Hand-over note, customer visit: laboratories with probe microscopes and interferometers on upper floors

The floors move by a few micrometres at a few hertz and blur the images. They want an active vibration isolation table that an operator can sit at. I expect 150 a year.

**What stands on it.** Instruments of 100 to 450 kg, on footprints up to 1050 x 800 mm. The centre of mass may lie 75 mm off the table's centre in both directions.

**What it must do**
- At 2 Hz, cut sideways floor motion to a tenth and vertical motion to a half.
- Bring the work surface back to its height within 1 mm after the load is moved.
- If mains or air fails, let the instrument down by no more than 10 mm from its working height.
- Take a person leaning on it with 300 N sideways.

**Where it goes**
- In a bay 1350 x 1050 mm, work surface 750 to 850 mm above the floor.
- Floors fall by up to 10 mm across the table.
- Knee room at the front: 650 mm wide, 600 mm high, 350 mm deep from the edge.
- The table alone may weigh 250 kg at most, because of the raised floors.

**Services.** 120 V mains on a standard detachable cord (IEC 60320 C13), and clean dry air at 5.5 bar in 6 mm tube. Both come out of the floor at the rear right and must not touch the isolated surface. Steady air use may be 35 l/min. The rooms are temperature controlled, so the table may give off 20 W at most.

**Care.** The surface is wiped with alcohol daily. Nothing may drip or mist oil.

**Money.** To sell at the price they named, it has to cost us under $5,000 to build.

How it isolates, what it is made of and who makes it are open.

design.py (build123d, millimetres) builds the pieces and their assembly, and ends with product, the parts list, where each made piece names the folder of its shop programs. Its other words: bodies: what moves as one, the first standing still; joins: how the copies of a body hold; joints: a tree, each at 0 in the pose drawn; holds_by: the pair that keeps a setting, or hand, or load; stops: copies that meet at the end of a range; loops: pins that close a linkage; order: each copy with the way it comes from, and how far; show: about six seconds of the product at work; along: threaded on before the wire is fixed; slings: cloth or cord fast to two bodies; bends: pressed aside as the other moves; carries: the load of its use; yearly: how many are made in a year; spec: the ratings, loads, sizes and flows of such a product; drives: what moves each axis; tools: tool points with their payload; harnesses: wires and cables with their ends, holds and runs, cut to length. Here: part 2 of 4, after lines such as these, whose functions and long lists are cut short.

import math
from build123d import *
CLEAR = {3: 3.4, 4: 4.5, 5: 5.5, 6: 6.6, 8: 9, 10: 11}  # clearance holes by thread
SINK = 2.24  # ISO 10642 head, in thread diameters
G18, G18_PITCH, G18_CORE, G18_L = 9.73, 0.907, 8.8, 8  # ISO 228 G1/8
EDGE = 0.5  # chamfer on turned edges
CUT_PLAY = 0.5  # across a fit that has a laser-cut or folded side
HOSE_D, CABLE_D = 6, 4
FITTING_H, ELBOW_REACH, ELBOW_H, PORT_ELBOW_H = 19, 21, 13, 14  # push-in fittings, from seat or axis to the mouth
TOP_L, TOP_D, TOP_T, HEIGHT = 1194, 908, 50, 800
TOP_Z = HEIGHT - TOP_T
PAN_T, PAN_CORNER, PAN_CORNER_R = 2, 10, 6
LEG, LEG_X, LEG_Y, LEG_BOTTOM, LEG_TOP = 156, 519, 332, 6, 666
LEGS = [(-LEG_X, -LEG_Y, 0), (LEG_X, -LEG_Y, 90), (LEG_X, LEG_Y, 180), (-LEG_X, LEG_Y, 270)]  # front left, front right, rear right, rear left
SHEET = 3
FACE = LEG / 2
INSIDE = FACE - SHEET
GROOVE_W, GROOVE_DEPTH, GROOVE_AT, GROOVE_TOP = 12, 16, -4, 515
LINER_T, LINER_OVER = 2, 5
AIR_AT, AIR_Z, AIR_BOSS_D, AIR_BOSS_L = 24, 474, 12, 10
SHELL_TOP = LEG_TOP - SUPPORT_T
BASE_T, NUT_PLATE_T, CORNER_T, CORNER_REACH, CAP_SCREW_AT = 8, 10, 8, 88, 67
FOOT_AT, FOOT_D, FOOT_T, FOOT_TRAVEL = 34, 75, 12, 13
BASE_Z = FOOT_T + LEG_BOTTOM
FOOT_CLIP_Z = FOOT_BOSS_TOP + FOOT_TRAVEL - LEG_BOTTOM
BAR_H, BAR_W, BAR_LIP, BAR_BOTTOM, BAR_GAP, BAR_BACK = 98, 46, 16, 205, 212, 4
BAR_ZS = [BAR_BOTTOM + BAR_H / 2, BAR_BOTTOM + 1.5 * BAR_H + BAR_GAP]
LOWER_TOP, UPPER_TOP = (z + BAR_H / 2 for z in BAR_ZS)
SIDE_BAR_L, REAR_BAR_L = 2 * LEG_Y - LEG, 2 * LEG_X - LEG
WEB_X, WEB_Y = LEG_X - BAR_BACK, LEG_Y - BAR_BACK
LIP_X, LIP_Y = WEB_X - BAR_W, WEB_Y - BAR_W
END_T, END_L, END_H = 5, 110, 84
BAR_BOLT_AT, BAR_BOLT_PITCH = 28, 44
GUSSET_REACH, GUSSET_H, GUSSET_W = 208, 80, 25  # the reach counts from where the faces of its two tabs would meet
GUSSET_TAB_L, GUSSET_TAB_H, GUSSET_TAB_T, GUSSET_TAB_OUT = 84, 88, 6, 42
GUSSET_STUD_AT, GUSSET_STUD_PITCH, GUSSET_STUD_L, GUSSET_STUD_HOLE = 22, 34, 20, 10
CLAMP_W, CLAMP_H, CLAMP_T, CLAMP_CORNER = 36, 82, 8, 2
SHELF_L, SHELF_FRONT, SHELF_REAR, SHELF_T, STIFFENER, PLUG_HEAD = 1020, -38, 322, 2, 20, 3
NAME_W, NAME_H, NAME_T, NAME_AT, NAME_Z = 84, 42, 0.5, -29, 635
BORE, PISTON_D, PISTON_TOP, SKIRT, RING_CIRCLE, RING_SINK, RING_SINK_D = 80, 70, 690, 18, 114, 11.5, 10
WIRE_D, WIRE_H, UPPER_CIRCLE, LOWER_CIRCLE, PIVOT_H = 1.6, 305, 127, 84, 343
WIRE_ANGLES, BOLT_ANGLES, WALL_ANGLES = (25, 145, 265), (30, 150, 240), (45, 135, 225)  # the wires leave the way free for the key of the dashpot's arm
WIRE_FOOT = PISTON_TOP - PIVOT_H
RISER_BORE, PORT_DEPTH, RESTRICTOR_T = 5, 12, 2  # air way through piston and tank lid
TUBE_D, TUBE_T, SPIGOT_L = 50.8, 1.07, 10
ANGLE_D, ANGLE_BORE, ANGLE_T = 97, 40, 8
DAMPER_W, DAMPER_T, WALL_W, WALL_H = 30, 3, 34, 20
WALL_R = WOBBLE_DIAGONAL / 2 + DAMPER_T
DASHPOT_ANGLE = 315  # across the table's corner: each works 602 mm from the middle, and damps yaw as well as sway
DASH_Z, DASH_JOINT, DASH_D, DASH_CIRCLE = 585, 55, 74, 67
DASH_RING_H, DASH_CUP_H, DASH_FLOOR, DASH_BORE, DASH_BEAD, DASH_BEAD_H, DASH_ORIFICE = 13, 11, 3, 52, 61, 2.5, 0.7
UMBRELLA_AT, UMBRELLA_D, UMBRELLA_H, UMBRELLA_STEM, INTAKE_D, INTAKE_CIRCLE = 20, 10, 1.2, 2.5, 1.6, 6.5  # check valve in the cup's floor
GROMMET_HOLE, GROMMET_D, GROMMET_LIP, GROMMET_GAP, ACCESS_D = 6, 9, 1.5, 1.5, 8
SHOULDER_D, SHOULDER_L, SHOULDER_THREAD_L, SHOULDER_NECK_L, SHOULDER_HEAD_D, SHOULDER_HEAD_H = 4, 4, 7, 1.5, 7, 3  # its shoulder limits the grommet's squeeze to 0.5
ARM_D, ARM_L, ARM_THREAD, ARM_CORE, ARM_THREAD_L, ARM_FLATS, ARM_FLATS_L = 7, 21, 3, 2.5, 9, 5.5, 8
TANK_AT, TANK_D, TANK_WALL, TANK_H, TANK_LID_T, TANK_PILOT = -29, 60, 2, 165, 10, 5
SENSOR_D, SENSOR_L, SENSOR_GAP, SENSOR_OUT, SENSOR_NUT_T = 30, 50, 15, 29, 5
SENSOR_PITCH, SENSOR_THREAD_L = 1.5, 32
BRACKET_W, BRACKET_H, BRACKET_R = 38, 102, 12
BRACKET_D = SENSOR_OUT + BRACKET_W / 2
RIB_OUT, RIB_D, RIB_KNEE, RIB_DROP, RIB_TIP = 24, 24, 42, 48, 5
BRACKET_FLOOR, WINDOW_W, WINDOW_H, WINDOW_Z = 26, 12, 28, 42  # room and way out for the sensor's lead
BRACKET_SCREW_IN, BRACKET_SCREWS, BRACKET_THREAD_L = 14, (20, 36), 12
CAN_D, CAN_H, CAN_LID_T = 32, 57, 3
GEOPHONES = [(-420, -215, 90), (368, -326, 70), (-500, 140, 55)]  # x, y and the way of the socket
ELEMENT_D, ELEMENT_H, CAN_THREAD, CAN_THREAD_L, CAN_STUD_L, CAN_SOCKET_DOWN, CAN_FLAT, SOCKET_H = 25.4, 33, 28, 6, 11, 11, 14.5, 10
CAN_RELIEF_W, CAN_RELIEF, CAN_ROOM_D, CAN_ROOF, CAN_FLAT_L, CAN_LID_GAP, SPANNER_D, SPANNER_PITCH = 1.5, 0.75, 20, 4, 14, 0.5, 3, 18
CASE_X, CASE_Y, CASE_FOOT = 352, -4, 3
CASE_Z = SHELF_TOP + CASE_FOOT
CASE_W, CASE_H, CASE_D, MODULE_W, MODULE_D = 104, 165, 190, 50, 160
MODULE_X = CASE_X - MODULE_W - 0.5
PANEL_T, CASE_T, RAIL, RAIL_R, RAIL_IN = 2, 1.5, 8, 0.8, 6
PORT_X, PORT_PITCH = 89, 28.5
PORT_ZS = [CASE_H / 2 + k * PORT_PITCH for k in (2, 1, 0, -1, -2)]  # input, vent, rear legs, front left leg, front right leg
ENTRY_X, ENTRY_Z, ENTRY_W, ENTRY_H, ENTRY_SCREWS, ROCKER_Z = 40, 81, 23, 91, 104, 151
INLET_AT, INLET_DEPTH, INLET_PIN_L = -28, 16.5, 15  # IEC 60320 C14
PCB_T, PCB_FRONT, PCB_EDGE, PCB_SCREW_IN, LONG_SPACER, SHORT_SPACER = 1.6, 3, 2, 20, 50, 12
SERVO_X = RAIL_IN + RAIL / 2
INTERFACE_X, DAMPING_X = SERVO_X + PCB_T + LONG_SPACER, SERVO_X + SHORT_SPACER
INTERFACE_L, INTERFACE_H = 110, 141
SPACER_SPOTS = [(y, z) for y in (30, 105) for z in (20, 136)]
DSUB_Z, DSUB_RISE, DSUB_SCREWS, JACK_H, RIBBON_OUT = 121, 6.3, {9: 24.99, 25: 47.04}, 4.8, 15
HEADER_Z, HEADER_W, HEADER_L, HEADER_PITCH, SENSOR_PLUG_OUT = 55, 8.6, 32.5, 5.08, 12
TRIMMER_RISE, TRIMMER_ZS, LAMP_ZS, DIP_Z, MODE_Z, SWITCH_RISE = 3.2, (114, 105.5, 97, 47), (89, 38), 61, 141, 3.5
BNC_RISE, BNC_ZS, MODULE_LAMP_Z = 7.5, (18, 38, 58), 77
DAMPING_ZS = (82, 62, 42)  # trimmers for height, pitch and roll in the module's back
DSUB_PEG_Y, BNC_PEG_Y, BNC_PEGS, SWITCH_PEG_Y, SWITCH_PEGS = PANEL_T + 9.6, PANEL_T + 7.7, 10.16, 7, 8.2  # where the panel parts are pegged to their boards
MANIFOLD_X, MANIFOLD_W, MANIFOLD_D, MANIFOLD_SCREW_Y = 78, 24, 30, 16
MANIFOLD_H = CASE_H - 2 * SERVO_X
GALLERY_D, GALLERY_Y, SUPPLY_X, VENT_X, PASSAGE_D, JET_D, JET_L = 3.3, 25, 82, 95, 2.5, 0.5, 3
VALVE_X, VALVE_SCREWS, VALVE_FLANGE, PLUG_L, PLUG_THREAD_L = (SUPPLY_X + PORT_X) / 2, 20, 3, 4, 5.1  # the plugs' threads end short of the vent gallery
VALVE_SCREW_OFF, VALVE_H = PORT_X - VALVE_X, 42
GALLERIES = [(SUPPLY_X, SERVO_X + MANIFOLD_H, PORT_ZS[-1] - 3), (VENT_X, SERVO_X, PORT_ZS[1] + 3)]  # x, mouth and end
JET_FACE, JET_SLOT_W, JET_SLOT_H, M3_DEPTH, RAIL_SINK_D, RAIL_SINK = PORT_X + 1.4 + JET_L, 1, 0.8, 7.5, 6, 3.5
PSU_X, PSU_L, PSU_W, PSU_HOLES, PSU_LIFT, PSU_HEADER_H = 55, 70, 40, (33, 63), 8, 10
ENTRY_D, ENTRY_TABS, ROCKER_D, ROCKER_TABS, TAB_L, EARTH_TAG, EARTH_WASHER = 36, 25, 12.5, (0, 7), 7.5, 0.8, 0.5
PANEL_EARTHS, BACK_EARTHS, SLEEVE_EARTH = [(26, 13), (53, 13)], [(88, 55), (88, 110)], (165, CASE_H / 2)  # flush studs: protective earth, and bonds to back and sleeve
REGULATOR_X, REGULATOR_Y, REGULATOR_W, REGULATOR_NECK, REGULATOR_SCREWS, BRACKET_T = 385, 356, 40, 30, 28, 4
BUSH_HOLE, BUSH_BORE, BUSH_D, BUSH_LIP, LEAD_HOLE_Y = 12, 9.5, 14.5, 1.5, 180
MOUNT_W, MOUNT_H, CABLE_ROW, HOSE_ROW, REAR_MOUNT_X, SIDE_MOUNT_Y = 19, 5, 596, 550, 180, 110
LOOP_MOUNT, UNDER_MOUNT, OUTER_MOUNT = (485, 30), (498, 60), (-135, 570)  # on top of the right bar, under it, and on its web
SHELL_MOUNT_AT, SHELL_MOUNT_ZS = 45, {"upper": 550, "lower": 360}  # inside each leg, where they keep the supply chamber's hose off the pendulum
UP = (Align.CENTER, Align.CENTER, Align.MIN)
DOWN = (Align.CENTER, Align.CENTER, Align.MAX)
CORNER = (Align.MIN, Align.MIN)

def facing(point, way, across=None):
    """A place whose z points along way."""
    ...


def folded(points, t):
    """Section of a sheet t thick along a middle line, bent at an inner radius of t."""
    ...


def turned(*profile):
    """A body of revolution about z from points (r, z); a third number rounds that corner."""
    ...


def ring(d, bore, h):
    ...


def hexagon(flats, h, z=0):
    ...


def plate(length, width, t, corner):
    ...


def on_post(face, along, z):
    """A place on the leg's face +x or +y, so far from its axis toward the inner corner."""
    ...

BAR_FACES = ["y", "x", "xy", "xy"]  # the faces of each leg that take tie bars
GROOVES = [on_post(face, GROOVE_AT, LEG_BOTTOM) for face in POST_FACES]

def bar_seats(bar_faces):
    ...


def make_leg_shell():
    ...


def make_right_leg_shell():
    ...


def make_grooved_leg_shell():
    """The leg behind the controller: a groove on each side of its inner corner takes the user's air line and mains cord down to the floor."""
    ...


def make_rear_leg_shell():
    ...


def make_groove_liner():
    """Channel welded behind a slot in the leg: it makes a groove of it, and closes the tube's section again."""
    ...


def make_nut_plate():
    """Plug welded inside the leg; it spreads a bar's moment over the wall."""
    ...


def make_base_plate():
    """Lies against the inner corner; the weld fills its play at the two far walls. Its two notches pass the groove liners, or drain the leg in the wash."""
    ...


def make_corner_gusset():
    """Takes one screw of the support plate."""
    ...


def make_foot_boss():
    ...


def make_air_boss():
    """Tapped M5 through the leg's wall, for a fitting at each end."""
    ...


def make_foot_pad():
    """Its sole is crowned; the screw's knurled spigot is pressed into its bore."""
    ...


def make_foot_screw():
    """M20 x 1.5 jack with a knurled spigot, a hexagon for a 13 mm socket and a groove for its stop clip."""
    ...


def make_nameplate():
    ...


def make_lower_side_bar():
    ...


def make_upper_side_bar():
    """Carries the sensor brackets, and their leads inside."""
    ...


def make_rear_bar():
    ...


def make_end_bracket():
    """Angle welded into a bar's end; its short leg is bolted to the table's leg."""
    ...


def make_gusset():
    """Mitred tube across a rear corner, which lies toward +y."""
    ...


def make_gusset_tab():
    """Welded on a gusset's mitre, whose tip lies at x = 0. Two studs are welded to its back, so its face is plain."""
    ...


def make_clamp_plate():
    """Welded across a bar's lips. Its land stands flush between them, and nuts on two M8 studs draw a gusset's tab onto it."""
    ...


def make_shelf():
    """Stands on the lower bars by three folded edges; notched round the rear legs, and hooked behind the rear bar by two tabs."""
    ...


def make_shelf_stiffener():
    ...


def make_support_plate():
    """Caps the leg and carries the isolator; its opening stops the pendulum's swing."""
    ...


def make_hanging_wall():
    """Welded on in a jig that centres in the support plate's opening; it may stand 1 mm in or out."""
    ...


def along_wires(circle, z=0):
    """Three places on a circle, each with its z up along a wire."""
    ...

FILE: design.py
def make_dashpot_arm():
    """Rocks on the tube's grommet. A 5.5 mm spanner on its flats takes the torque of both its screws, so that none reaches the diaphragm."""
    with BuildPart() as arm:
        Cylinder(ARM_D / 2, ARM_L, align=UP)
        chamfer(arm.edges().filter_by(GeomType.CIRCLE), EDGE)
        with Locations((0, 0, 0), (0, 0, ARM_L)):
            Hole(ARM_THREAD / 2, ARM_THREAD_L)
        Hole(ARM_CORE / 2)
        with Locations((0, 0, ARM_L / 2)), GridLocations(0, ARM_FLATS + ARM_D, 1, 2):
            Box(ARM_D, ARM_D, ARM_FLATS_L, mode=Mode.SUBTRACT)
    return arm.part


# ---------------------------------------------------------------- sensors

def bracket_outline():
    """The sensor bracket seen along the bar: its body, and the tapered rib that runs down the bar's web."""
    with BuildSketch(mode=Mode.PRIVATE) as outline:
        Polygon((-BRACKET_W / 2, 0), (0, 0), (0, -RIB_DROP), (RIB_TIP, -RIB_DROP), (RIB_OUT, RIB_KNEE), (RIB_OUT, BRACKET_H), (-BRACKET_W / 2, BRACKET_H), align=None)
        fillet(outline.vertices().sort_by_distance((0, 0, 0))[0], 2 * SHEET - CUT_PLAY)
    return outline.sketch


def make_sensor_bracket():
    """Sits on a side bar's outer edge against the leg at y = 0. An M30 sensor screws into its top, and the lead leaves by a window."""
    with BuildPart() as bracket:
        with BuildSketch() as plan:
            Rectangle(BRACKET_W, BRACKET_D, align=(Align.CENTER, Align.MIN))
            fillet(plan.vertices().group_by(Axis.Y)[-1], BRACKET_R)
        extrude(amount=BRACKET_H)
        with Locations((0, 0, BRACKET_H)):
            Box(2 * RIB_OUT, RIB_D, BRACKET_H + RIB_DROP, align=(Align.CENTER, Align.MIN, Align.MAX))
        extrude(Plane.XZ * bracket_outline(), amount=-BRACKET_D, mode=Mode.INTERSECT)
        with Locations((0, SENSOR_OUT, BRACKET_H)):
            CounterBoreHole((SENSOR_D - SENSOR_PITCH) / 2, SENSOR_D / 2, SENSOR_THREAD_L, BRACKET_H - BRACKET_FLOOR)
        with BuildSketch(Plane.XZ.offset(-BRACKET_D)):
            with Locations((0, WINDOW_Z)):
                SlotOverall(WINDOW_H, WINDOW_W, rotation=90)
        extrude(amount=BRACKET_D - SENSOR_OUT, mode=Mode.SUBTRACT)
        with Locations(*[(-BRACKET_SCREW_IN, y, 0) for y in BRACKET_SCREWS]):
            Hole(4 / 2, BRACKET_THREAD_L)
    return bracket.part


def make_left_sensor_bracket():
    with BuildPart() as bracket:
        add(make_sensor_bracket())
        mirror(about=Plane.YZ, mode=Mode.REPLACE)
    return bracket.part


def make_geophone_can():
    """Screwed under the top by its M6 stud; the lid, M28 x 1, presses the element against its shoulder."""
    r, bore, mouth, room, neck = CAN_D / 2, ELEMENT_D / 2 + 0.1, CAN_THREAD / 2, CAN_ROOM_D / 2, 3 - CAN_RELIEF
    seat, relief = CAN_THREAD_L - 1 + ELEMENT_H - CAN_H, CAN_THREAD_L + 2 - CAN_H
    with BuildPart() as can:
        add(turned((mouth, 0.3 - CAN_H), (mouth + 0.3, -CAN_H), (r, -CAN_H), (r, -EDGE), (r - EDGE, 0), (neck, 0), (neck, CAN_RELIEF_W), (3, CAN_RELIEF_W), (3, CAN_STUD_L - 0.7),
                   (2.3, CAN_STUD_L), (0, CAN_STUD_L), (0, -CAN_ROOF), (room, -CAN_ROOF), (room, seat), (bore, seat), (bore, relief + EDGE), (bore + EDGE, relief), (mouth, relief)))
        with Locations(facing((CAN_FLAT, 0, -CAN_SOCKET_DOWN), (1, 0, 0))):
            Box(CAN_FLAT_L, CAN_FLAT_L, 3, align=UP, mode=Mode.SUBTRACT)
            Hole(8 / 2, 6)  # M8 x 0.5 for the socket
    return can.part


def make_geophone_lid():
    r, plug, neck, top = CAN_D / 2, CAN_THREAD / 2, CAN_THREAD / 2 - CAN_RELIEF, CAN_THREAD_L - 1
    with BuildPart() as lid:
        add(turned((0, -CAN_LID_T), (r - EDGE, -CAN_LID_T), (r, EDGE - CAN_LID_T), (r, -CAN_LID_GAP), (neck, -CAN_LID_GAP), (neck, CAN_RELIEF_W - CAN_LID_GAP),
                   (plug, CAN_RELIEF_W - CAN_LID_GAP), (plug, top - 0.7), (plug - 0.7, top), (0, top)))
        with Locations((0, 0, -CAN_LID_T)), GridLocations(SPANNER_PITCH, 0, 2, 1):
            add(turned((0, 0), (SPANNER_D / 2, 0), (SPANNER_D / 2, SPANNER_D), (0, 1.3 * SPANNER_D)), mode=Mode.SUBTRACT)  # for a pin spanner
    return lid.part


def make_regulator_bracket():
    reach = REGULATOR_Y - WEB_Y + BAR_W / 2
    with BuildPart() as bracket:
        with BuildSketch():
            with Locations((0, (reach + 10 - 22) / 2)):
                RectangleRounded(44, reach + 10 + 22, 5)
        extrude(amount=BRACKET_T)
        Hole((REGULATOR_NECK + CUT_PLAY) / 2)
        with Locations((0, reach)), GridLocations(REGULATOR_SCREWS, 0, 2, 1):
            Hole(CLEAR[4] / 2)
    return bracket.part


# ---------------------------------------------------------------- controller and damping module

def rail_spots(width):
    return [(x, z) for x in (RAIL_IN, width - RAIL_IN) for z in (RAIL_IN, CASE_H - RAIL_IN)]


def board_spots(depth):
    return [(y, z) for y in (PCB_SCREW_IN, depth - PCB_SCREW_IN) for z in (RAIL_IN, CASE_H - RAIL_IN)]


def end_panel(width):
    with BuildPart() as panel:
        with BuildSketch():
            RectangleRounded(width, CASE_H, 2 * CASE_T, align=CORNER)
        extrude(amount=PANEL_T)
        with Locations(*rail_spots(width)):
            Hole(CLEAR[3] / 2)
    return panel.part


def dsub_cutout(ways):
    """For a D-sub socket mounted from behind."""
    with BuildSketch(mode=Mode.PRIVATE) as cutout:
        RectangleRounded(10.4, DSUB_SCREWS[ways] - 6.4, 2)
        with GridLocations(0, DSUB_SCREWS[ways], 1, 2):
            Circle(1.6)
    return cutout.sketch


def make_controller_panel():
    servo, interface = SERVO_X + PCB_T, INTERFACE_X + PCB_T
    with BuildPart() as panel:
        add(end_panel(CASE_W))
        with Locations(*PANEL_EARTHS):
            Hole(4 / 2)
        with BuildSketch():
            with Locations(*[(PORT_X, z) for z in PORT_ZS]):
                Circle(8.5)
            with Locations((ENTRY_X, ENTRY_Z)):
                Rectangle(ENTRY_W + 0.4, ENTRY_H + 0.4)
                with GridLocations(0, ENTRY_SCREWS, 1, 2):
                    Circle(CLEAR[3] / 2)
            with Locations((ENTRY_X, ROCKER_Z)):
                Rectangle(19.4, 13)
            with Locations((interface + DSUB_RISE, DSUB_Z)):
                add(dsub_cutout(25))
            with Locations((interface + HEADER_W / 2, HEADER_Z)):
                Rectangle(HEADER_W + 1, HEADER_L + 1)
            with Locations(*[(servo + TRIMMER_RISE, z) for z in TRIMMER_ZS + LAMP_ZS]):
                Circle(2)
            with Locations((servo + SWITCH_RISE, DIP_Z)):
                Rectangle(6, 17)
            with Locations((servo + SWITCH_RISE, MODE_Z)):
                Rectangle(8, 14)
        extrude(amount=PANEL_T, mode=Mode.SUBTRACT)
    return panel.part


def make_controller_back():
    with BuildPart() as panel:
        add(end_panel(CASE_W))
        with Locations((PSU_X, CASE_H / 2)), GridLocations(*PSU_HOLES, 2, 2):
            Hole(4.2 / 2)  # clinch standoffs of the power supply
        with Locations(*BACK_EARTHS):
            Hole(4 / 2)
        with BuildSketch():
            with Locations((CASE_W / 2, CASE_H / 2)), GridLocations(8, 115, 8, 2):
                SlotOverall(18, 2.5, rotation=90)  # vents
        extrude(amount=PANEL_T, mode=Mode.SUBTRACT)
    return panel.part


def make_module_panel():
    face = DAMPING_X + PCB_T
    with BuildPart() as panel:
        add(end_panel(MODULE_W))
        with BuildSketch():
            with Locations((face + DSUB_RISE, DSUB_Z)):
                add(dsub_cutout(25))
            with Locations(*[(face + BNC_RISE, z) for z in BNC_ZS]):
                Circle(6.5)
            with Locations((face + TRIMMER_RISE, MODULE_LAMP_Z)):
                Circle(2)
        extrude(amount=PANEL_T, mode=Mode.SUBTRACT)
    return panel.part


def make_module_back():
    with BuildPart() as panel:
        add(end_panel(MODULE_W))
        with BuildSketch():
            with Locations((DAMPING_X + PCB_T + DSUB_RISE, DSUB_Z)):
                add(dsub_cutout(9))
            with Locations(*[(DAMPING_X + PCB_T + TRIMMER_RISE, z) for z in DAMPING_ZS]):
                Circle(2)
        extrude(amount=PANEL_T, mode=Mode.SUBTRACT)
    return panel.part


def case_shell(width, depth):
    """Two of these are welded into a sleeve, which slides over the four rails."""
    near, top = CASE_T / 2, CASE_H - CASE_T / 2
    with BuildPart() as shell:
        with BuildSketch(Plane.XZ.offset(PANEL_T - depth)):
            add(folded([(width / 2, top), (near, top), (near, near), (width / 2, near)], CASE_T))
        extrude(amount=depth - 2 * PANEL_T)
    return shell.part


def make_controller_shell():
    return case_shell(CASE_W, CASE_D)


def make_right_controller_shell():
    with BuildPart() as shell:
        add(case_shell(CASE_W, CASE_D))
        with Locations(facing((0, *SLEEVE_EARTH), (1, 0, 0))):
            Hole(4 / 2, CASE_T)  # the sleeve's earth stud
    return shell.part


def make_module_shell():
    return case_shell(MODULE_W, MODULE_D)


def case_rail(depth, for_board=True):
    """Square bar between the panels, tapped M3 at its ends."""
    with BuildPart() as rail:
        with BuildSketch(Plane.XZ.offset(PANEL_T - depth)):
            RectangleRounded(RAIL, RAIL, RAIL_R)
        extrude(amount=depth - 2 * PANEL_T)
        with Locations(*[facing((0, y, 0), (0, 1, 0)) for y in (PANEL_T, depth - PANEL_T)]):
            Hole(3 / 2, M3_DEPTH)
        if for_board:
            with Locations(*[facing((0, y, 0), (1, 0, 0)) for y in (PCB_SCREW_IN, depth - PCB_SCREW_IN)]):
                Hole(3 / 2)
        else:
            with Locations((0, MANIFOLD_SCREW_Y, RAIL / 2)):
                CounterBoreHole(CLEAR[3] / 2, RAIL_SINK_D / 2, RAIL_SINK)
    return rail.part


def make_board_rail():
    return case_rail(CASE_D)


def make_manifold_rail():
    return case_rail(CASE_D, for_board=False)


def make_module_rail():
    return case_rail(MODULE_D)


def make_manifold():
    """Five G1/8 ports in front, three valve seats behind. One gallery feeds the valves, the other gathers the bleed air."""
    right, back, low, high = MANIFOLD_X + MANIFOLD_W, PANEL_T + MANIFOLD_D, SERVO_X, SERVO_X + MANIFOLD_H
    inlet, vent, *outlets = PORT_ZS
    with BuildPart() as manifold:
        with Locations((MANIFOLD_X, PANEL_T, low)):
            Box(MANIFOLD_W, MANIFOLD_D, MANIFOLD_H, align=Align.MIN)
        with Locations(*[facing((PORT_X, PANEL_T, z), (0, 1, 0)) for z in PORT_ZS]):
            Hole(G18 / 2, G18_L)
        for z, depth in ((inlet, GALLERY_Y - PANEL_T), (vent, GALLERY_Y)):
            with Locations(facing((PORT_X, PANEL_T, z), (0, 1, 0))):
                Hole(GALLERY_D / 2, depth)
        for x, end, last in GALLERIES:
            with Locations((x, GALLERY_Y, end)):
                Hole(GALLERY_D / 2, abs(end - last))
        for z, x in ((inlet, SUPPLY_X), (vent, PORT_X)):
            with Locations(facing((right, GALLERY_Y, z), (1, 0, 0))):
                Hole(GALLERY_D / 2, right - x)
        for z in outlets:
            for x, depth in ((SUPPLY_X, back - GALLERY_Y), (PORT_X, MANIFOLD_D)):
                with Locations(facing((x, back, z), (0, 1, 0))):
                    Hole(PASSAGE_D / 2, depth)
            with Locations(facing((PORT_X, back, z), (0, 1, 0), (1, 0, 0))), GridLocations(0, VALVE_SCREWS, 1, 2):
                Hole(3 / 2, M3_DEPTH)
            with Locations(facing((right, GALLERY_Y, z), (1, 0, 0))):
                Hole(PASSAGE_D / 2, right - PORT_X)
                Hole(3 / 2, right - JET_FACE + JET_L)  # seat of the bleed jet
        with Locations(*[facing(point, way) for point, way in PLUGS]):
            Hole(4 / 2, PLUG_THREAD_L)
        with Locations(*[(CASE_W - RAIL_IN, MANIFOLD_SCREW_Y, z) for z in (low, high)]):
            Hole(3 / 2, M3_DEPTH)
    return manifold.part


PLUGS = [*[((MANIFOLD_X + MANIFOLD_W, GALLERY_Y, z), (1, 0, 0)) for z in PORT_ZS],
         ((SUPPLY_X, GALLERY_Y, SERVO_X + MANIFOLD_H), (0, 0, 1)), ((VENT_X, GALLERY_Y, SERVO_X), (0, 0, -1))]


def make_bleed_jet():
    """Vents its legs steadily: 3 l/min under the empty top, 9 at full load."""
    with BuildPart() as jet:
        add(turned((JET_D / 2, -JET_L), (1.1, -JET_L), (1.5, 0.4 - JET_L), (1.5, 0), (JET_D / 2, 0)))
        Box(JET_SLOT_W, 4, 2 * JET_SLOT_H, mode=Mode.SUBTRACT)  # screwdriver slot
    return jet.part


def circuit_board(length, height, holes, *pegs):
    """x runs back from the panel's face, y up from its lower edge. Pegs come in pairs: x, y, pitch and diameter."""
    with BuildPart() as board:
        with BuildSketch():
            with Locations((PCB_FRONT + length / 2, CASE_H / 2)):
                RectangleRounded(length, height, 1)
        extrude(amount=PCB_T)
        with Locations(*holes):
            Hole(3.2 / 2)
        for x, y, pitch, d in pegs:
            with Locations((x, y)), GridLocations(0, pitch, 1, 2):
                Hole(d / 2)
    return board.part


def make_servo_board():
    """Height, pitch and roll loops, with their trimmers, lamps and mode switches."""
    return circuit_board(CASE_D - 2 * PCB_FRONT, CASE_H - 2 * PCB_EDGE, board_spots(CASE_D) + SPACER_SPOTS, (SWITCH_PEG_Y, MODE_Z, SWITCH_PEGS, 1.5))


def make_interface_board():
    """Sensor inputs, valve drivers and the 25-way socket."""
    return circuit_board(INTERFACE_L, INTERFACE_H, SPACER_SPOTS, (DSUB_PEG_Y, DSUB_Z, DSUB_SCREWS[25], 3.2))


def make_damping_board():
    """Geophone amplifiers, 50 Hz filters, gain trimmers and the float detector."""
    return circuit_board(MODULE_D - 2 * PCB_FRONT, CASE_H - 2 * PCB_EDGE, board_spots(MODULE_D), (DSUB_PEG_Y, DSUB_Z, DSUB_SCREWS[25], 3.2),
                         (MODULE_D - DSUB_PEG_Y, DSUB_Z, DSUB_SCREWS[9], 3.2), *[(BNC_PEG_Y, z, BNC_PEGS, 2) for z in BNC_ZS])


# ---------------------------------------------------------------- bought parts

def screw(d, length, head, key):
    """Shank toward -z under a head given by its outline; key is the socket's width."""
    with BuildPart() as piece:
        add(turned((0, -length), (0.4 * d, -length), (d / 2, 0.1 * d - length), *head, (0, head[-1][1])))
        add(hexagon(key, 0.4 * d, head[-1][1] - 0.4 * d), mode=Mode.SUBTRACT)
    return piece.part


def make_cap_screw(d, length):
    r = {3: 2.75, 4: 3.5, 5: 4.25}[d]
    return screw(d, length, [(d / 2, 0), (r, 0), (r, 0.9 * d), (r - 0.1 * d, d)], {3: 2.5, 4: 3, 5: 4}[d])


def make_sunk_screw(d, length):
    return screw(d, length, [(d / 2, (1 - SINK) * d / 2), (SINK * d / 2, 0)], {4: 2.5, 6: 4}[d])


def make_button_screw(d, length):
    return screw(d, length, [(d / 2, 0), (0.95 * d, 0), (0.95 * d, 0.08 * d), (0.8 * d, 0.3 * d), (0.42 * d, 0.55 * d)], {3: 2, 4: 2.5}[d])


def make_shoulder_screw():
    """The shoulder's end lies on z = 0."""
    r, neck, head = ARM_THREAD / 2, ARM_THREAD / 2 - 0.4, SHOULDER_HEAD_D / 2
    return screw(ARM_THREAD, SHOULDER_THREAD_L, [(r, -SHOULDER_NECK_L), (neck, -SHOULDER_NECK_L), (neck, 0), (SHOULDER_D / 2, 0), (SHOULDER_D / 2, SHOULDER_L),
                                                 (head, SHOULDER_L), (head, SHOULDER_L + SHOULDER_HEAD_H)], 2)


def make_port_plug():
    return screw(4, PLUG_L, [(4 / 2, 0)], 2)


def make_hex_bolt(d, length):
    with BuildPart() as bolt:
        add(turned((0, -length), (d / 2 - 0.6, -length), (d / 2, 0.6 - length), (d / 2, 0), (0, 0)))
        add(hexagon(*{8: (13, 5.3), 10: (16, 6.4)}[d]))
    return bolt.part


def make_nut(d, flats, h, collar=0):
    with BuildPart() as nut:
        add(hexagon(flats, h))
        Cylinder(flats / 2 - 0.3, h + collar, align=UP)
        Hole(d / 2)
    return nut.part


def make_weld_stud():
    """ISO 13918 PT, M8, standing on its flange."""
    return turned((0, 0), (4.5, 0), (4.5, 1), (3.6, 1), (3.6, 2), (4, 2), (4, GUSSET_STUD_L - 0.75), (3.25, GUSSET_STUD_L), (0, GUSSET_STUD_L))


def make_flange_nut():
    """DIN 6923, M8."""
    with BuildPart() as nut:
        add(turned((0, 0), (8.95, 0), (8.95, 1.2), (6, 2.5), (0, 2.5)))
        add(hexagon(13, 8))
        Hole(8 / 2)
    return nut.part


def make_spacer(flats, length, stud):
    """Hexagon spacer M3: tapped at both ends, or with a stud below."""
    with BuildPart() as spacer:
        add(hexagon(flats, length))
        if stud:
            Cylinder(3 / 2, stud, align=DOWN)
        else:
            Hole(3 / 2, 8)
        with Locations((0, 0, length)):
            Hole(3 / 2, min(8, length - 0.6))
    return spacer.part


def make_porous_disc(seat, t):
    with BuildPart() as disc:
        Cylinder(seat / 2 - 0.05, t, align=DOWN)
    return disc.part


def make_umbrella_valve():
    """Its rim lies on the seat at z = 0, over the intake holes; the bead on its stem snaps through the cup's floor."""
    r, stem, bead = UMBRELLA_D / 2, UMBRELLA_STEM / 2, UMBRELLA_STEM / 2 + 0.5
    return turned((0, -UMBRELLA_H), (stem, -UMBRELLA_H), (r, -0.3), (r, 0), (r - 0.5, 0), (stem, -0.6), (stem, DASH_FLOOR), (bead, DASH_FLOOR),
                  (bead, DASH_FLOOR + 0.5), (stem - 0.5, DASH_FLOOR + 3), (0, DASH_FLOOR + 3))


def make_e_clip():
    with BuildPart() as clip:
        add(ring(23, 12, 1.3))
        with Locations((10, 0, 0)):
            Box(20, 10.3, 4, mode=Mode.SUBTRACT)
    return clip.part


def make_grommet():
    r, neck, bore, low = GROMMET_D / 2, GROMMET_HOLE / 2, SHOULDER_D / 2, -GROMMET_GAP - GROMMET_LIP
    return turned((bore, low), (r, low, 0.6), (r, -GROMMET_GAP), (neck, -GROMMET_GAP), (neck, 0), (r, 0), (r, GROMMET_LIP, 0.6), (bore, GROMMET_LIP))


def make_cable_bush():
    bore, neck, grip = BUSH_BORE / 2, BUSH_HOLE / 2 - 0.05, -SHEET - 0.1
    with BuildPart() as bush:
        add(turned((bore, grip - 4), (neck - 0.3, grip - 4), (neck + 0.45, grip), (neck, grip), (neck, 0), (BUSH_D / 2, 0), (BUSH_D / 2, BUSH_LIP), (bore, BUSH_LIP, 1)))
        with Locations((0, 0, -0.2)), PolarLocations(neck, 4):
            Box(4, 1.5, 8, align=DOWN, mode=Mode.SUBTRACT)
    return bush.part


def make_earth_stud():
    return turned((0, 0), (2, 0), (2, 11.5), (1.5, 12), (0, 12))


def make_toothed_washer():
    with BuildPart() as washer:
        add(ring(8, 4.3, EARTH_WASHER))
        with PolarLocations(4, 8):
            Box(2, 1.2, 4 * EARTH_WASHER, mode=Mode.SUBTRACT)
    return washer.part


def make_o_ring():
    with BuildPart() as o_ring:
        Torus(2, 0.5)
    return o_ring.part


def make_fitting():
    with BuildPart() as fitting:
        add(turned((0, -6), (G18 / 2 - 0.5, -6), (G18 / 2, -5.5), (G18 / 2, 0), (5.9, 0), (5.9, 16), (5.3, 16.5), (4, 16.5), (4, 17.6), (5, 17.6), (5, FITTING_H), (0, FITTING_H)))
        add(hexagon(13, 5))
        Hole(4.5 / 2)
        with Locations((0, 0, FITTING_H)):
            Hole(HOSE_D / 2 + 0.1, 17)
    return fitting.part


def push_in_arm():
    """One mouth of an elbow or tee, along z."""
    return turned((0, 0), (6.3, 0), (6.3, 18), (5.7, 18.5), (4, 18.5), (4, 19.6), (5, 19.6), (5, ELBOW_REACH), (HOSE_D / 2 + 0.1, ELBOW_REACH), (HOSE_D / 2 + 0.1, 7), (0, 7))


def make_elbow(thread, thread_l, flats, height, bore, mouths=(1,)):
    """Its mouth points along x; with a second one it is a branch tee."""
    with BuildPart() as elbow:
        add(turned((0, -thread_l), (thread / 2, -thread_l), (thread / 2, height - 9), (6.4, height - 9), (6.4, height + 6.4, 3), (0, height + 6.4)))
        add(hexagon(flats, height - 9))
        with Locations(*[facing((0, 0, height), (s, 0, 0)) for s in mouths]):
            add(push_in_arm())
            Cylinder(bore / 2 - 0.1, ELBOW_REACH, align=UP, mode=Mode.SUBTRACT)
        Hole(bore / 2, height + bore / 2)
    return elbow.part


def make_tube_plug():
    ribs = STIFFENER - 2 * SHELF_T + 0.06
    with BuildPart() as plug:
        add(plate(STIFFENER, STIFFENER, PLUG_HEAD, 2 * SHELF_T))
        fillet(plug.edges().group_by(Axis.Z)[-1], 1.2)
        with BuildSketch():
            RectangleRounded(ribs, ribs, SHELF_T)
            Rectangle(13, 13, mode=Mode.SUBTRACT)
        extrude(amount=-11)
    return plug.part


def make_tie_mount():
    with BuildPart() as mount:
        add(plate(MOUNT_W, MOUNT_W, 1.5, 2))
        Box(8, 6, MOUNT_H, align=UP)
        with Locations((0, 0, 1.5)):
            Box(4.5, 6, 2, align=UP, mode=Mode.SUBTRACT)
    return mount.part


def make_gap_sensor():
    """Its face lies on z = 0; the lead leaves at the back."""
    r = SENSOR_D / 2
    return turned((0, -SENSOR_L), (4, -SENSOR_L), (4, 5 - SENSOR_L), (r, 5 - SENSOR_L), (r, -11), (r - 1, -11), (r - 1, 0, 1), (0, 0))


def make_geophone():
    with BuildPart() as element:
        Cylinder(ELEMENT_D / 2, ELEMENT_H, align=UP)
        with Locations((-4, 0, ELEMENT_H)), GridLocations(0, 8, 1, 2):
            Cylinder(0.6, 2, align=UP)  # solder pins
    return element.part


def make_geophone_socket():
    with BuildPart() as socket:
        Cylinder(4, 5, align=DOWN)
        Cylinder(4, SOCKET_H, align=UP)
        add(hexagon(10, 3))
        with Locations((0, 0, SOCKET_H)):
            Hole(3, 6)
    return socket.part


def make_filter_regulator():
    """Panel face on z = 0, ports along x, gauge toward -y."""
    w, neck = REGULATOR_W, REGULATOR_NECK / 2
    with BuildPart() as unit:
        Box(w, w, w, align=DOWN)
        fillet(unit.edges().filter_by(Axis.Z), 5)
        add(turned((0, 0), (neck, 0), (neck, 12), (13.5, 12), (13, 42, 3), (0, 42)))  # neck and knob
        add(turned((0, -100), (4, -100), (4, -90), (16, -90, 8), (17, -w), (0, -w)))  # bowl and drain
        with Locations(facing((0, -w / 2, -w / 2), (0, -1, 0))):
            Cylinder(13, 8, align=UP)
        with Locations(*[facing((s * w / 2, 0, -w / 2), (1, 0, 0)) for s in (1, -1)]):
            Hole(G18 / 2, 8)
            Hole(2, w / 2)
    return unit.part


def make_valve():
    """Seats on z = 0 with its two ports along x."""
    with BuildPart() as valve:
        add(plate(15, VALVE_SCREWS + 7, VALVE_FLANGE, 2))
        add(plate(15, 13, VALVE_H, 2))
        with Locations((VALVE_SCREW_OFF, 0)), GridLocations(0, VALVE_SCREWS, 1, 2):
            Hole(3.2 / 2)
        with GridLocations(PORT_X - SUPPLY_X, 0, 2, 1):
            Hole(2.6, 0.75)
            Hole(1, 6)
        with Locations((0, 0, 6)):
            Box(PORT_X - SUPPLY_X + 3, 3, 2, mode=Mode.SUBTRACT)
    return valve.part


def make_power_supply():
    with BuildPart() as supply:
        Box(PSU_W, PSU_L, PCB_T, align=UP)
        with GridLocations(*PSU_HOLES, 2, 2):
            Hole(3.2 / 2)
        with Locations((0, 7)):
            Box(22, 19, 22, align=UP)  # transformer
        with Locations((8, -19)):
            Box(9, 9, 16, align=UP)  # mains choke
        with Locations((-8, -11)):
            Cylinder(6, 21, align=UP)
        with Locations((0, 22)), GridLocations(13, 0, 2, 1):
            Cylinder(3.8, 17, align=UP)
        for end, poles in ((-1, 3), (1, 4)):  # JST VH headers for mains and output
            with Locations((0, end * PSU_HOLES[1] / 2)):
                Box(4 * poles, 6, PSU_HEADER_H, align=UP)
    return supply.part

def make_power_entry():
    """IEC 60320 C14 inlet under a fuse drawer and voltage selector."""
    half, tip = ENTRY_W / 2 + 2, ENTRY_SCREWS / 2 + 6.5
    with BuildPart() as entry:
        with BuildSketch():
            Polygon((0, -tip), (half, 8 - tip), (half, tip - 8), (0, tip), (-half, tip - 8), (-half, 8 - tip), align=None)
        extrude(amount=2)
        with GridLocations(0, ENTRY_SCREWS, 1, 2):
            Hole(3.2 / 2)
        with Locations((0, 0, 4)):
            Box(ENTRY_W, ENTRY_H, ENTRY_D + 4, align=DOWN)
        with BuildSketch(Plane.XY.offset(4)) as mouth:
            with Locations((0, INLET_AT)):
                Rectangle(16.6, 24.6)
            chamfer(mouth.vertices().group_by(Axis.X)[0], 5)
        extrude(amount=-INLET_DEPTH, mode=Mode.SUBTRACT)
        with Locations((0, INLET_AT, 4 - INLET_DEPTH)), Locations((2, -7), (-2, 0), (2, 7)):
            Box(4, 2, INLET_PIN_L, align=UP)
        with BuildSketch(Plane.XY.offset(4)):
            with Locations((0, 16)):
                Rectangle(19, 52)
                Rectangle(18, 51, mode=Mode.SUBTRACT)
                Rectangle(6, 12)
        extrude(amount=-1, mode=Mode.SUBTRACT)
        with Locations((0, 0, -ENTRY_D)), GridLocations(0, ENTRY_TABS, 1, 3):
            Box(4.8, 0.8, TAB_L, align=DOWN)
    return entry.part


def make_rocker_housing():
    with BuildPart() as housing:
        add(plate(21, 15, 2, 1))
        Box(18.9, 12.7, ROCKER_D, align=DOWN)
        with BuildSketch(Plane.XZ):  # snap wedges
            Polygon((9.4, -8), (10.15, -2.9), (9.4, -1.5), align=None)
            mirror(about=Plane.YZ)
        extrude(amount=2.9, both=True)
        with Locations((0, 0, -4.6)):
            Box(16.9, 11.3, 10, align=UP, mode=Mode.SUBTRACT)
        with Locations(facing((0, 0, 1), (0, 1, 0))):
            Hole(0.65, 6.1)
        with Locations(*[(x, 0, -ROCKER_D) for x in ROCKER_TABS]):
            Box(0.8, 4.8, TAB_L, align=DOWN)
    return housing.part


def make_rocker():
    with BuildPart() as rocker:
        with BuildSketch(Plane.XZ):
            Circle(8.3)
            Polygon((0, 1.3), (-8.3, 2.8), (-8.3, -2), (8.3, -2), (8.3, 2.8), align=None, mode=Mode.INTERSECT)
        extrude(amount=5.5, both=True)
        Cylinder(0.6, 12.1, rotation=(90, 0, 0))
    return rocker.part


# Parts that show through a panel have its face on z = 0, and lie on their board toward -x.

def d_shell(ways, grow):
    with BuildSketch(mode=Mode.PRIVATE) as shell:
        Trapezoid(DSUB_SCREWS[ways] - 8.4 + 2 * grow, 7.9 + 2 * grow, 80, rotation=90)
        fillet(shell.vertices(), 2 + grow)
    return shell.sketch


def make_dsub_socket(ways):
    """Shell and screw pitch to IEC 60807-3."""
    with BuildPart() as socket:
        with Locations((0, 0, -PANEL_T)):
            Box(2 * DSUB_RISE, DSUB_SCREWS[ways] + 6, 12.5, align=DOWN)
            with GridLocations(0, DSUB_SCREWS[ways], 1, 2):
                Hole(3 / 2, 6)
        with BuildSketch(Plane.XY.offset(-PANEL_T)):
            add(d_shell(ways, 0))
        extrude(amount=6.2)
    return socket.part


def make_ribbon_plug():
    with BuildPart() as plug:
        with Locations((0, 0, JACK_H)):
            add(plate(2 * DSUB_RISE, DSUB_SCREWS[25] + 6, 2.5, 1))
            Box(10, 40, RIBBON_OUT + 2.5 - JACK_H, align=UP)
        with BuildSketch(Plane.XY.offset(JACK_H)):
            add(d_shell(25, 0.5))
            add(d_shell(25, 0.05), mode=Mode.SUBTRACT)
        extrude(amount=-5.9)
        with GridLocations(0, DSUB_SCREWS[25], 1, 2):
            Hole(3.2 / 2)
    return plug.part


def make_sensor_header():
    with BuildPart() as header:
        Box(HEADER_W, HEADER_L, 12, align=DOWN)
        Box(HEADER_W - 2, HEADER_L - 2, 8, align=DOWN, mode=Mode.SUBTRACT)
    return header.part


def make_sensor_plug():
    """Six screw terminals at 5.08 mm."""
    with BuildPart() as plug:
        Box(HEADER_W - 1.95, HEADER_L - 2, 8, align=DOWN)
        with Locations((-3, 0, 0)):
            Box(15, HEADER_L - 2, SENSOR_PLUG_OUT, align=UP)
        with Locations((0, 0, SENSOR_PLUG_OUT)), GridLocations(0, HEADER_PITCH, 1, 6):
            Box(3.4, 3, 8, mode=Mode.SUBTRACT)
        with Locations(facing((-10.5, 0, SENSOR_PLUG_OUT / 2), (-1, 0, 0), (0, 1, 0))), GridLocations(HEADER_PITCH, 0, 6, 1):
            Hole(1.9, 2)
    return plug.part


def make_trimmer():
    with BuildPart() as trimmer:
        with Locations((0, 0, -PCB_FRONT)):
            Box(2 * TRIMMER_RISE, 4.8, 19, align=DOWN)
            Cylinder(1.2, 2, align=UP)
        with Locations((0, 0, -1)):
            Box(0.6, 3, 1.4, mode=Mode.SUBTRACT)
    return trimmer.part


def make_lamp():
    with BuildPart() as lamp:
        with Locations((0, 0, -PCB_FRONT)):
            Box(2 * TRIMMER_RISE, 4.6, 6.5, align=DOWN)
        add(turned((0, -PCB_FRONT), (1.5, -PCB_FRONT), (1.5, 1, 1.4), (0, 1)))
    return lamp.part


def make_board_switch(length, levers, lever):
    with BuildPart() as switch:
        with Locations((0, 0, -PCB_FRONT)):
            Box(2 * SWITCH_RISE, length, 9, align=DOWN)
            with GridLocations(0, 2.54, 1, levers):
                Box(*lever, align=UP)
    return switch.part


def make_bnc_socket():
    """Jack to IEC 61169-8."""
    with BuildPart() as socket:
        with Locations((0, 0, -PANEL_T)):
            Box(2 * BNC_RISE, 14.5, 14, align=DOWN)
        add(turned((0, -PANEL_T), (6.35, -PANEL_T), (6.35, 6), (4.8, 6), (4.8, 17), (4.15, 17), (4.15, 9), (2.3, 9), (2.3, 14), (0.7, 14), (0.7, 9), (0, 9)))
        with Locations(*[facing((0, s * 4.5, 13), (0, s, 0)) for s in (1, -1)]):
            Cylinder(1, 1, align=UP)  # bayonet studs
    return socket.part


def make_case_foot():
    return turned((0, -CASE_FOOT), (5, -CASE_FOOT), (6, 0), (0, 0))


# ---------------------------------------------------------------- places

X, Y, Z = Vector(1, 0, 0), Vector(0, 1, 0), Vector(0, 0, 1)
FLIP = Rot(180, 0, 0)
LEG_PLACES = [Pos(x, y) * Rot(0, 0, turn) for x, y, turn in LEGS]


def lift(z):
    return Pos(0, 0, z)


def within(outer, *inner):
    """Each of the inner places in each of the outer ones."""
    return [a * b for a in outer for b in inner]


def in_legs(*inner):
    return within(LEG_PLACES, *inner)


def spot(place, x=0, y=0, z=0):
    return [round(v, 3) for v in (place * Pos(x, y, z)).position]


def way(place, local=Z):
    return [round(v, 5) for v in (place * Pos(local)).position - place.position]


# In a leg
NUT_PLATES = [leg * seat * lift(-SHEET - NUT_PLATE_T) for leg, faces in zip(LEG_PLACES, BAR_FACES) for seat in bar_seats(faces)]
LINERS = [LEG_PLACES[2] * groove * facing((0, 0, -GROOVE_DEPTH - LINER_T), Y, -X) for groove in GROOVES]
CAP_SCREWS = [Rot(0, 0, a) * Pos(CAP_SCREW_AT, CAP_SCREW_AT) for a in range(0, 360, 90)]
FOOT = Pos(FOOT_AT, FOOT_AT)
AIR_BOSS = on_post("y", AIR_AT, AIR_Z)
INNER_TEE = AIR_BOSS * lift(-AIR_BOSS_L) * FLIP * Rot(0, 0, 90)
LEG_INLETS = [leg * AIR_BOSS * Rot(0, 0, turn) for leg, turn in zip(LEG_PLACES, (160, 215, 180, 160))]  # the rear right one is a tee
TANK = Pos(TANK_AT, TANK_AT, BASE_Z)
TANK_PORT = TANK * lift(TANK_H + TANK_LID_T)
PISTON_PORT = lift(PISTON_TOP - SKIRT - SPIGOT_L) * FLIP
RESTRICTOR = lift(RESTRICTOR_T - PORT_DEPTH)
WIRES = along_wires(LOWER_CIRCLE, z=WIRE_FOOT)
WIRE_WASHERS = within(in_legs(*WIRES), lift(0), lift(-ANGLE_T) * FLIP)  # over and under each slot
WALLS = [Rot(0, 0, a) * facing((WALL_R, 0, 0), X, Y) for a in WALL_ANGLES]
DASHPOT = Rot(0, 0, DASHPOT_ANGLE) * facing((0, 0, DASH_Z), X, Y)

# Frame: lower row first; left, right
SIDE_BARS = [Pos(s * WEB_X, 0, z) * Rot(0, 0, s * 90) for z in BAR_ZS for s in (-1, 1)]
REAR_BARS = [Pos(0, WEB_Y, z) * Rot(0, 0, 180) for z in BAR_ZS]
BAR_ENDS = [bar * Rot(0, turn, 0) * Pos(length / 2, 0, 0) for bars, length in ((SIDE_BARS, SIDE_BAR_L), (REAR_BARS, REAR_BAR_L)) for bar in bars for turn in (0, 180)]
BAR_BOLTS = within(BAR_ENDS, *[facing((-END_T, BAR_BOLT_AT, s * BAR_BOLT_PITCH / 2), -X, Z) for s in (1, -1)])
GUSSET_IN = GUSSET_TAB_T + GUSSET_REACH / 2
GUSSETS = [Pos(s * (LIP_X - GUSSET_IN), LIP_Y - GUSSET_IN, z) * Rot(0, 0, -s * 45) * Pos(0, GUSSET_W / 2) for z in BAR_ZS for s in (-1, 1)]
MITRE_TIP = GUSSET_TAB_T + GUSSET_REACH
GUSSET_TABS = [tab for z in BAR_ZS for s in (-1, 1) for tab in (facing((s * LIP_X, LIP_Y - MITRE_TIP, z), -s * X, -Y), facing((s * (LIP_X - MITRE_TIP), LIP_Y, z), -Y, -s * X))]  # x leads away from the corner
GUSSET_STUDS = within(GUSSET_TABS, *[Pos(GUSSET_STUD_AT, s * GUSSET_STUD_PITCH / 2) * FLIP for s in (1, -1)])
STIFFENER_PLACE = Pos(0, SHELF_FRONT + STIFFENER / 2, LOWER_TOP + STIFFENER / 2)
PAN_CORNERS = [Pos(math.copysign(TOP_L / 2 - PAN_CORNER, x), math.copysign(TOP_D / 2 - PAN_CORNER, y), TOP_Z) * Rot(0, 0, turn + 180) for x, y, turn in LEGS]

# Sensors at the front left, front right and rear left legs
SENSOR_CORNERS = [(-1, -1), (1, -1), (-1, 1)]
BRACKETS = [Pos(sx * WEB_X, sy * SIDE_BAR_L / 2, UPPER_TOP) * Rot(0, 0, 90 + 90 * sy) for sx, sy in SENSOR_CORNERS]
SENSORS = within(BRACKETS, Pos(0, SENSOR_OUT, TOP_Z - SENSOR_GAP - UPPER_TOP))
SENSOR_SCREWS = [Pos(sx * (WEB_X - BRACKET_SCREW_IN), sy * (SIDE_BAR_L / 2 - y), UPPER_TOP - SHEET) * Rot(0, 0, -sx * 90) * FLIP for sx, sy in SENSOR_CORNERS for y in BRACKET_SCREWS]
BRACKET_BOLTS = [Pos(REGULATOR_X + s * REGULATOR_SCREWS / 2, WEB_Y - BAR_W / 2, UPPER_TOP) * Rot(0, 0, 180) for s in (1, -1)]  # in both, y points out of the channel
CANS = [Pos(x, y, TOP_Z) * Rot(0, 0, turn) for x, y, turn in GEOPHONES]
CAN_SOCKETS = within(CANS, facing((CAN_FLAT, 0, -CAN_SOCKET_DOWN), X, Y))
ELEMENTS = within(CANS, lift(CAN_THREAD_L - 1 - CAN_H))

REGULATOR = Pos(REGULATOR_X, REGULATOR_Y, UPPER_TOP) * Rot(0, 0, 180)
REGULATOR_IN, REGULATOR_OUT = (REGULATOR * facing((s * REGULATOR_W / 2, 0, -REGULATOR_W / 2), s * X, -Z) for s in (1, -1))

# Bushes and tie mounts; a mount's x runs along its cable
LEAD_BUSHES = [Pos(BAR_W / 2 - WEB_X, s * LEAD_HOLE_Y, UPPER_TOP) for s in (-1, 1)]
STATIONS = {"rear right": facing((REAR_MOUNT_X, WEB_Y - SHEET, 0), -Y, X), "rear middle": facing((0, WEB_Y - SHEET, 0), -Y, X), "rear left": facing((-REAR_MOUNT_X, WEB_Y - SHEET, 0), -Y, X),
            "left rear": facing((SHEET - WEB_X, SIDE_MOUNT_Y, 0), X, Y), "left front": facing((SHEET - WEB_X, -SIDE_MOUNT_Y, 0), X, Y)}
BAR_MOUNTS = {**{f"{name} {row}": lift(z) * station for row, z in (("hose", HOSE_ROW), ("cable", CABLE_ROW)) for name, station in STATIONS.items()},
              "loop": facing((*LOOP_MOUNT, UPPER_TOP), Z, Y), "under": facing((*UNDER_MOUNT, UPPER_TOP - BAR_H), -Z, -Y), "outer": facing((WEB_X, *OUTER_MOUNT), X, -Y)}
MOUNTS = {**BAR_MOUNTS, **{f"leg {k} {row}": leg * facing((-INSIDE, SHELL_MOUNT_AT, z), X, -Z) for k, leg in enumerate(LEG_PLACES, 1) for row, z in SHELL_MOUNT_ZS.items()}}

# Controller and damping module
CASE, MODULE = Pos(CASE_X, CASE_Y, CASE_Z), Pos(MODULE_X, CASE_Y, CASE_Z)
BOXES = [(CASE, CASE_W, CASE_D), (MODULE, MODULE_W, MODULE_D)]


def on_panel(x, z, y=0):
    return facing((x, y, z), -Y, X)


def on_back(x, z, y):
    return facing((x, y, z), Y, X)


def on_board(x, y=0, z=0):
    return facing((x, y, z), X, Y)


PORTS = [CASE * on_panel(PORT_X, z, PANEL_T) for z in PORT_ZS]
VALVES = [CASE * on_back(VALVE_X, z, PANEL_T + MANIFOLD_D) for z in PORT_ZS[2:]]
PSU = CASE * on_panel(PSU_X, CASE_H / 2, CASE_D)
PSU_POSTS = [PSU * Pos(i * PSU_HOLES[0] / 2, j * PSU_HOLES[1] / 2) for i in (1, -1) for j in (1, -1)]
EARTHS = [*[CASE * on_back(x, z, 0) for x, z in PANEL_EARTHS], *[CASE * on_panel(x, z, CASE_D) for x, z in BACK_EARTHS], CASE * facing((CASE_W, *SLEEVE_EARTH), -X, Y)]
EARTH_SEATS = [*within(EARTHS[:-1], lift(PANEL_T)), EARTHS[-1] * lift(CASE_T)]
ENTRY = CASE * on_panel(ENTRY_X, ENTRY_Z)
ENTRY_HOLES = [ENTRY * Pos(0, s * ENTRY_SCREWS / 2) for s in (1, -1)]
ROCKER = CASE * on_panel(ENTRY_X, ROCKER_Z)
DSUBS = [CASE * on_panel(INTERFACE_X + PCB_T + DSUB_RISE, DSUB_Z), MODULE * on_panel(DAMPING_X + PCB_T + DSUB_RISE, DSUB_Z)]
DSUB_HOLES = within(DSUBS, *[Pos(0, s * DSUB_SCREWS[25] / 2) for s in (1, -1)])
GEOPHONE_INPUT = MODULE * on_back(DAMPING_X + PCB_T + DSUB_RISE, DSUB_Z, MODULE_D)
HEADER = CASE * on_panel(INTERFACE_X + PCB_T + HEADER_W / 2, HEADER_Z)
PANEL_SCREWS = [box * on_panel(x, z) for box, width, _ in BOXES for x, z in rail_spots(width)]
BACK_SCREWS = [box * on_back(x, z, depth) for box, width, depth in BOXES for x, z in rail_spots(width)]
BOARD_SCREWS = [*[CASE * on_board(SERVO_X + PCB_T, y, z) for y, z in board_spots(CASE_D)],
                *[CASE * on_board(SERVO_X, y, z) * FLIP for y, z in SPACER_SPOTS],
                *[CASE * on_board(INTERFACE_X + PCB_T, y, z) for y, z in SPACER_SPOTS],
                *within(PSU_POSTS, lift(PSU_LIFT + PCB_T)),
                *[MODULE * on_board(DAMPING_X + PCB_T, y, z) for y, z in board_spots(MODULE_D)]]


def copies(piece, places):
    return [place * piece for place in places]


if __name__ == "__main__":
    assembly = Compound(children=[
        LEG_PLACES[0] * make_leg_shell(),  # Leg shell-1
        LEG_PLACES[1] * make_right_leg_shell(),  # Right leg shell-1
        LEG_PLACES[2] * make_grooved_leg_shell(),  # Grooved leg shell-1
        LEG_PLACES[3] * make_rear_leg_shell(),  # Rear leg shell-1
        *copies(make_groove_liner(), LINERS),  # Groove liner
        *copies(make_nut_plate(), NUT_PLATES),  # Nut plate
        *copies(make_base_plate(), in_legs(lift(BASE_Z))),  # Base plate
        *copies(make_corner_gusset(), within(in_legs(*CAP_SCREWS), lift(SHELL_TOP - CORNER_T))),  # Corner gusset
        *copies(make_air_boss(), in_legs(AIR_BOSS)),  # Air boss
        *copies(make_foot_boss(), in_legs(FOOT * lift(BASE_Z))),  # Foot boss
        *copies(make_foot_pad(), in_legs(FOOT)),  # Foot pad
        *copies(make_foot_screw(), in_legs(FOOT)),  # Foot screw
        *copies(make_e_clip(), in_legs(FOOT * lift(FOOT_CLIP_Z) * Rot(0, 0, 45))),  # Foot clip
        LEG_PLACES[0] * facing((NAME_AT, -FACE, NAME_Z), -Y, X) * make_nameplate(),  # Nameplate-1

        *copies(make_lower_side_bar(), SIDE_BARS[:2]),  # Lower side bar
        *copies(make_upper_side_bar(), SIDE_BARS[2:]),  # Upper side bar
        *copies(make_rear_bar(), REAR_BARS),  # Rear bar
        *copies(make_end_bracket(), BAR_ENDS),  # End bracket
        *copies(ring(20, 10.5, 2), BAR_BOLTS),  # Bar washer
        *copies(make_hex_bolt(10, 20), within(BAR_BOLTS, lift(2))),  # Bar bolt
        *copies(make_gusset(), GUSSETS),  # Gusset
        *copies(make_gusset_tab(), GUSSET_TABS),  # Gusset tab
        *copies(make_clamp_plate(), within(GUSSET_TABS, Pos(GUSSET_STUD_AT, 0, -SHEET))),  # Clamp plate
        *copies(make_weld_stud(), GUSSET_STUDS),  # Gusset stud
        *copies(make_flange_nut(), within(GUSSET_STUDS, lift(CLAMP_T))),  # Gusset nut
        lift(LOWER_TOP) * make_shelf(),  # Shelf-1
        STIFFENER_PLACE * make_shelf_stiffener(),  # Shelf stiffener-1
        *copies(make_tube_plug(), [STIFFENER_PLACE * facing(s * (SHELF_L / 2 - PLUG_HEAD) * X, s * X, Y) for s in (-1, 1)]),  # Tube plug

        *copies(make_support_plate(), in_legs(lift(SHELL_TOP))),  # Support plate
        *copies(make_sunk_screw(6, 16), within(in_legs(*CAP_SCREWS), lift(LEG_TOP))),  # Support screw
        *copies(make_hanging_wall(), within(in_legs(*WALLS), Pos(0, SHELL_TOP - WALL_H / 2))),  # Hanging wall
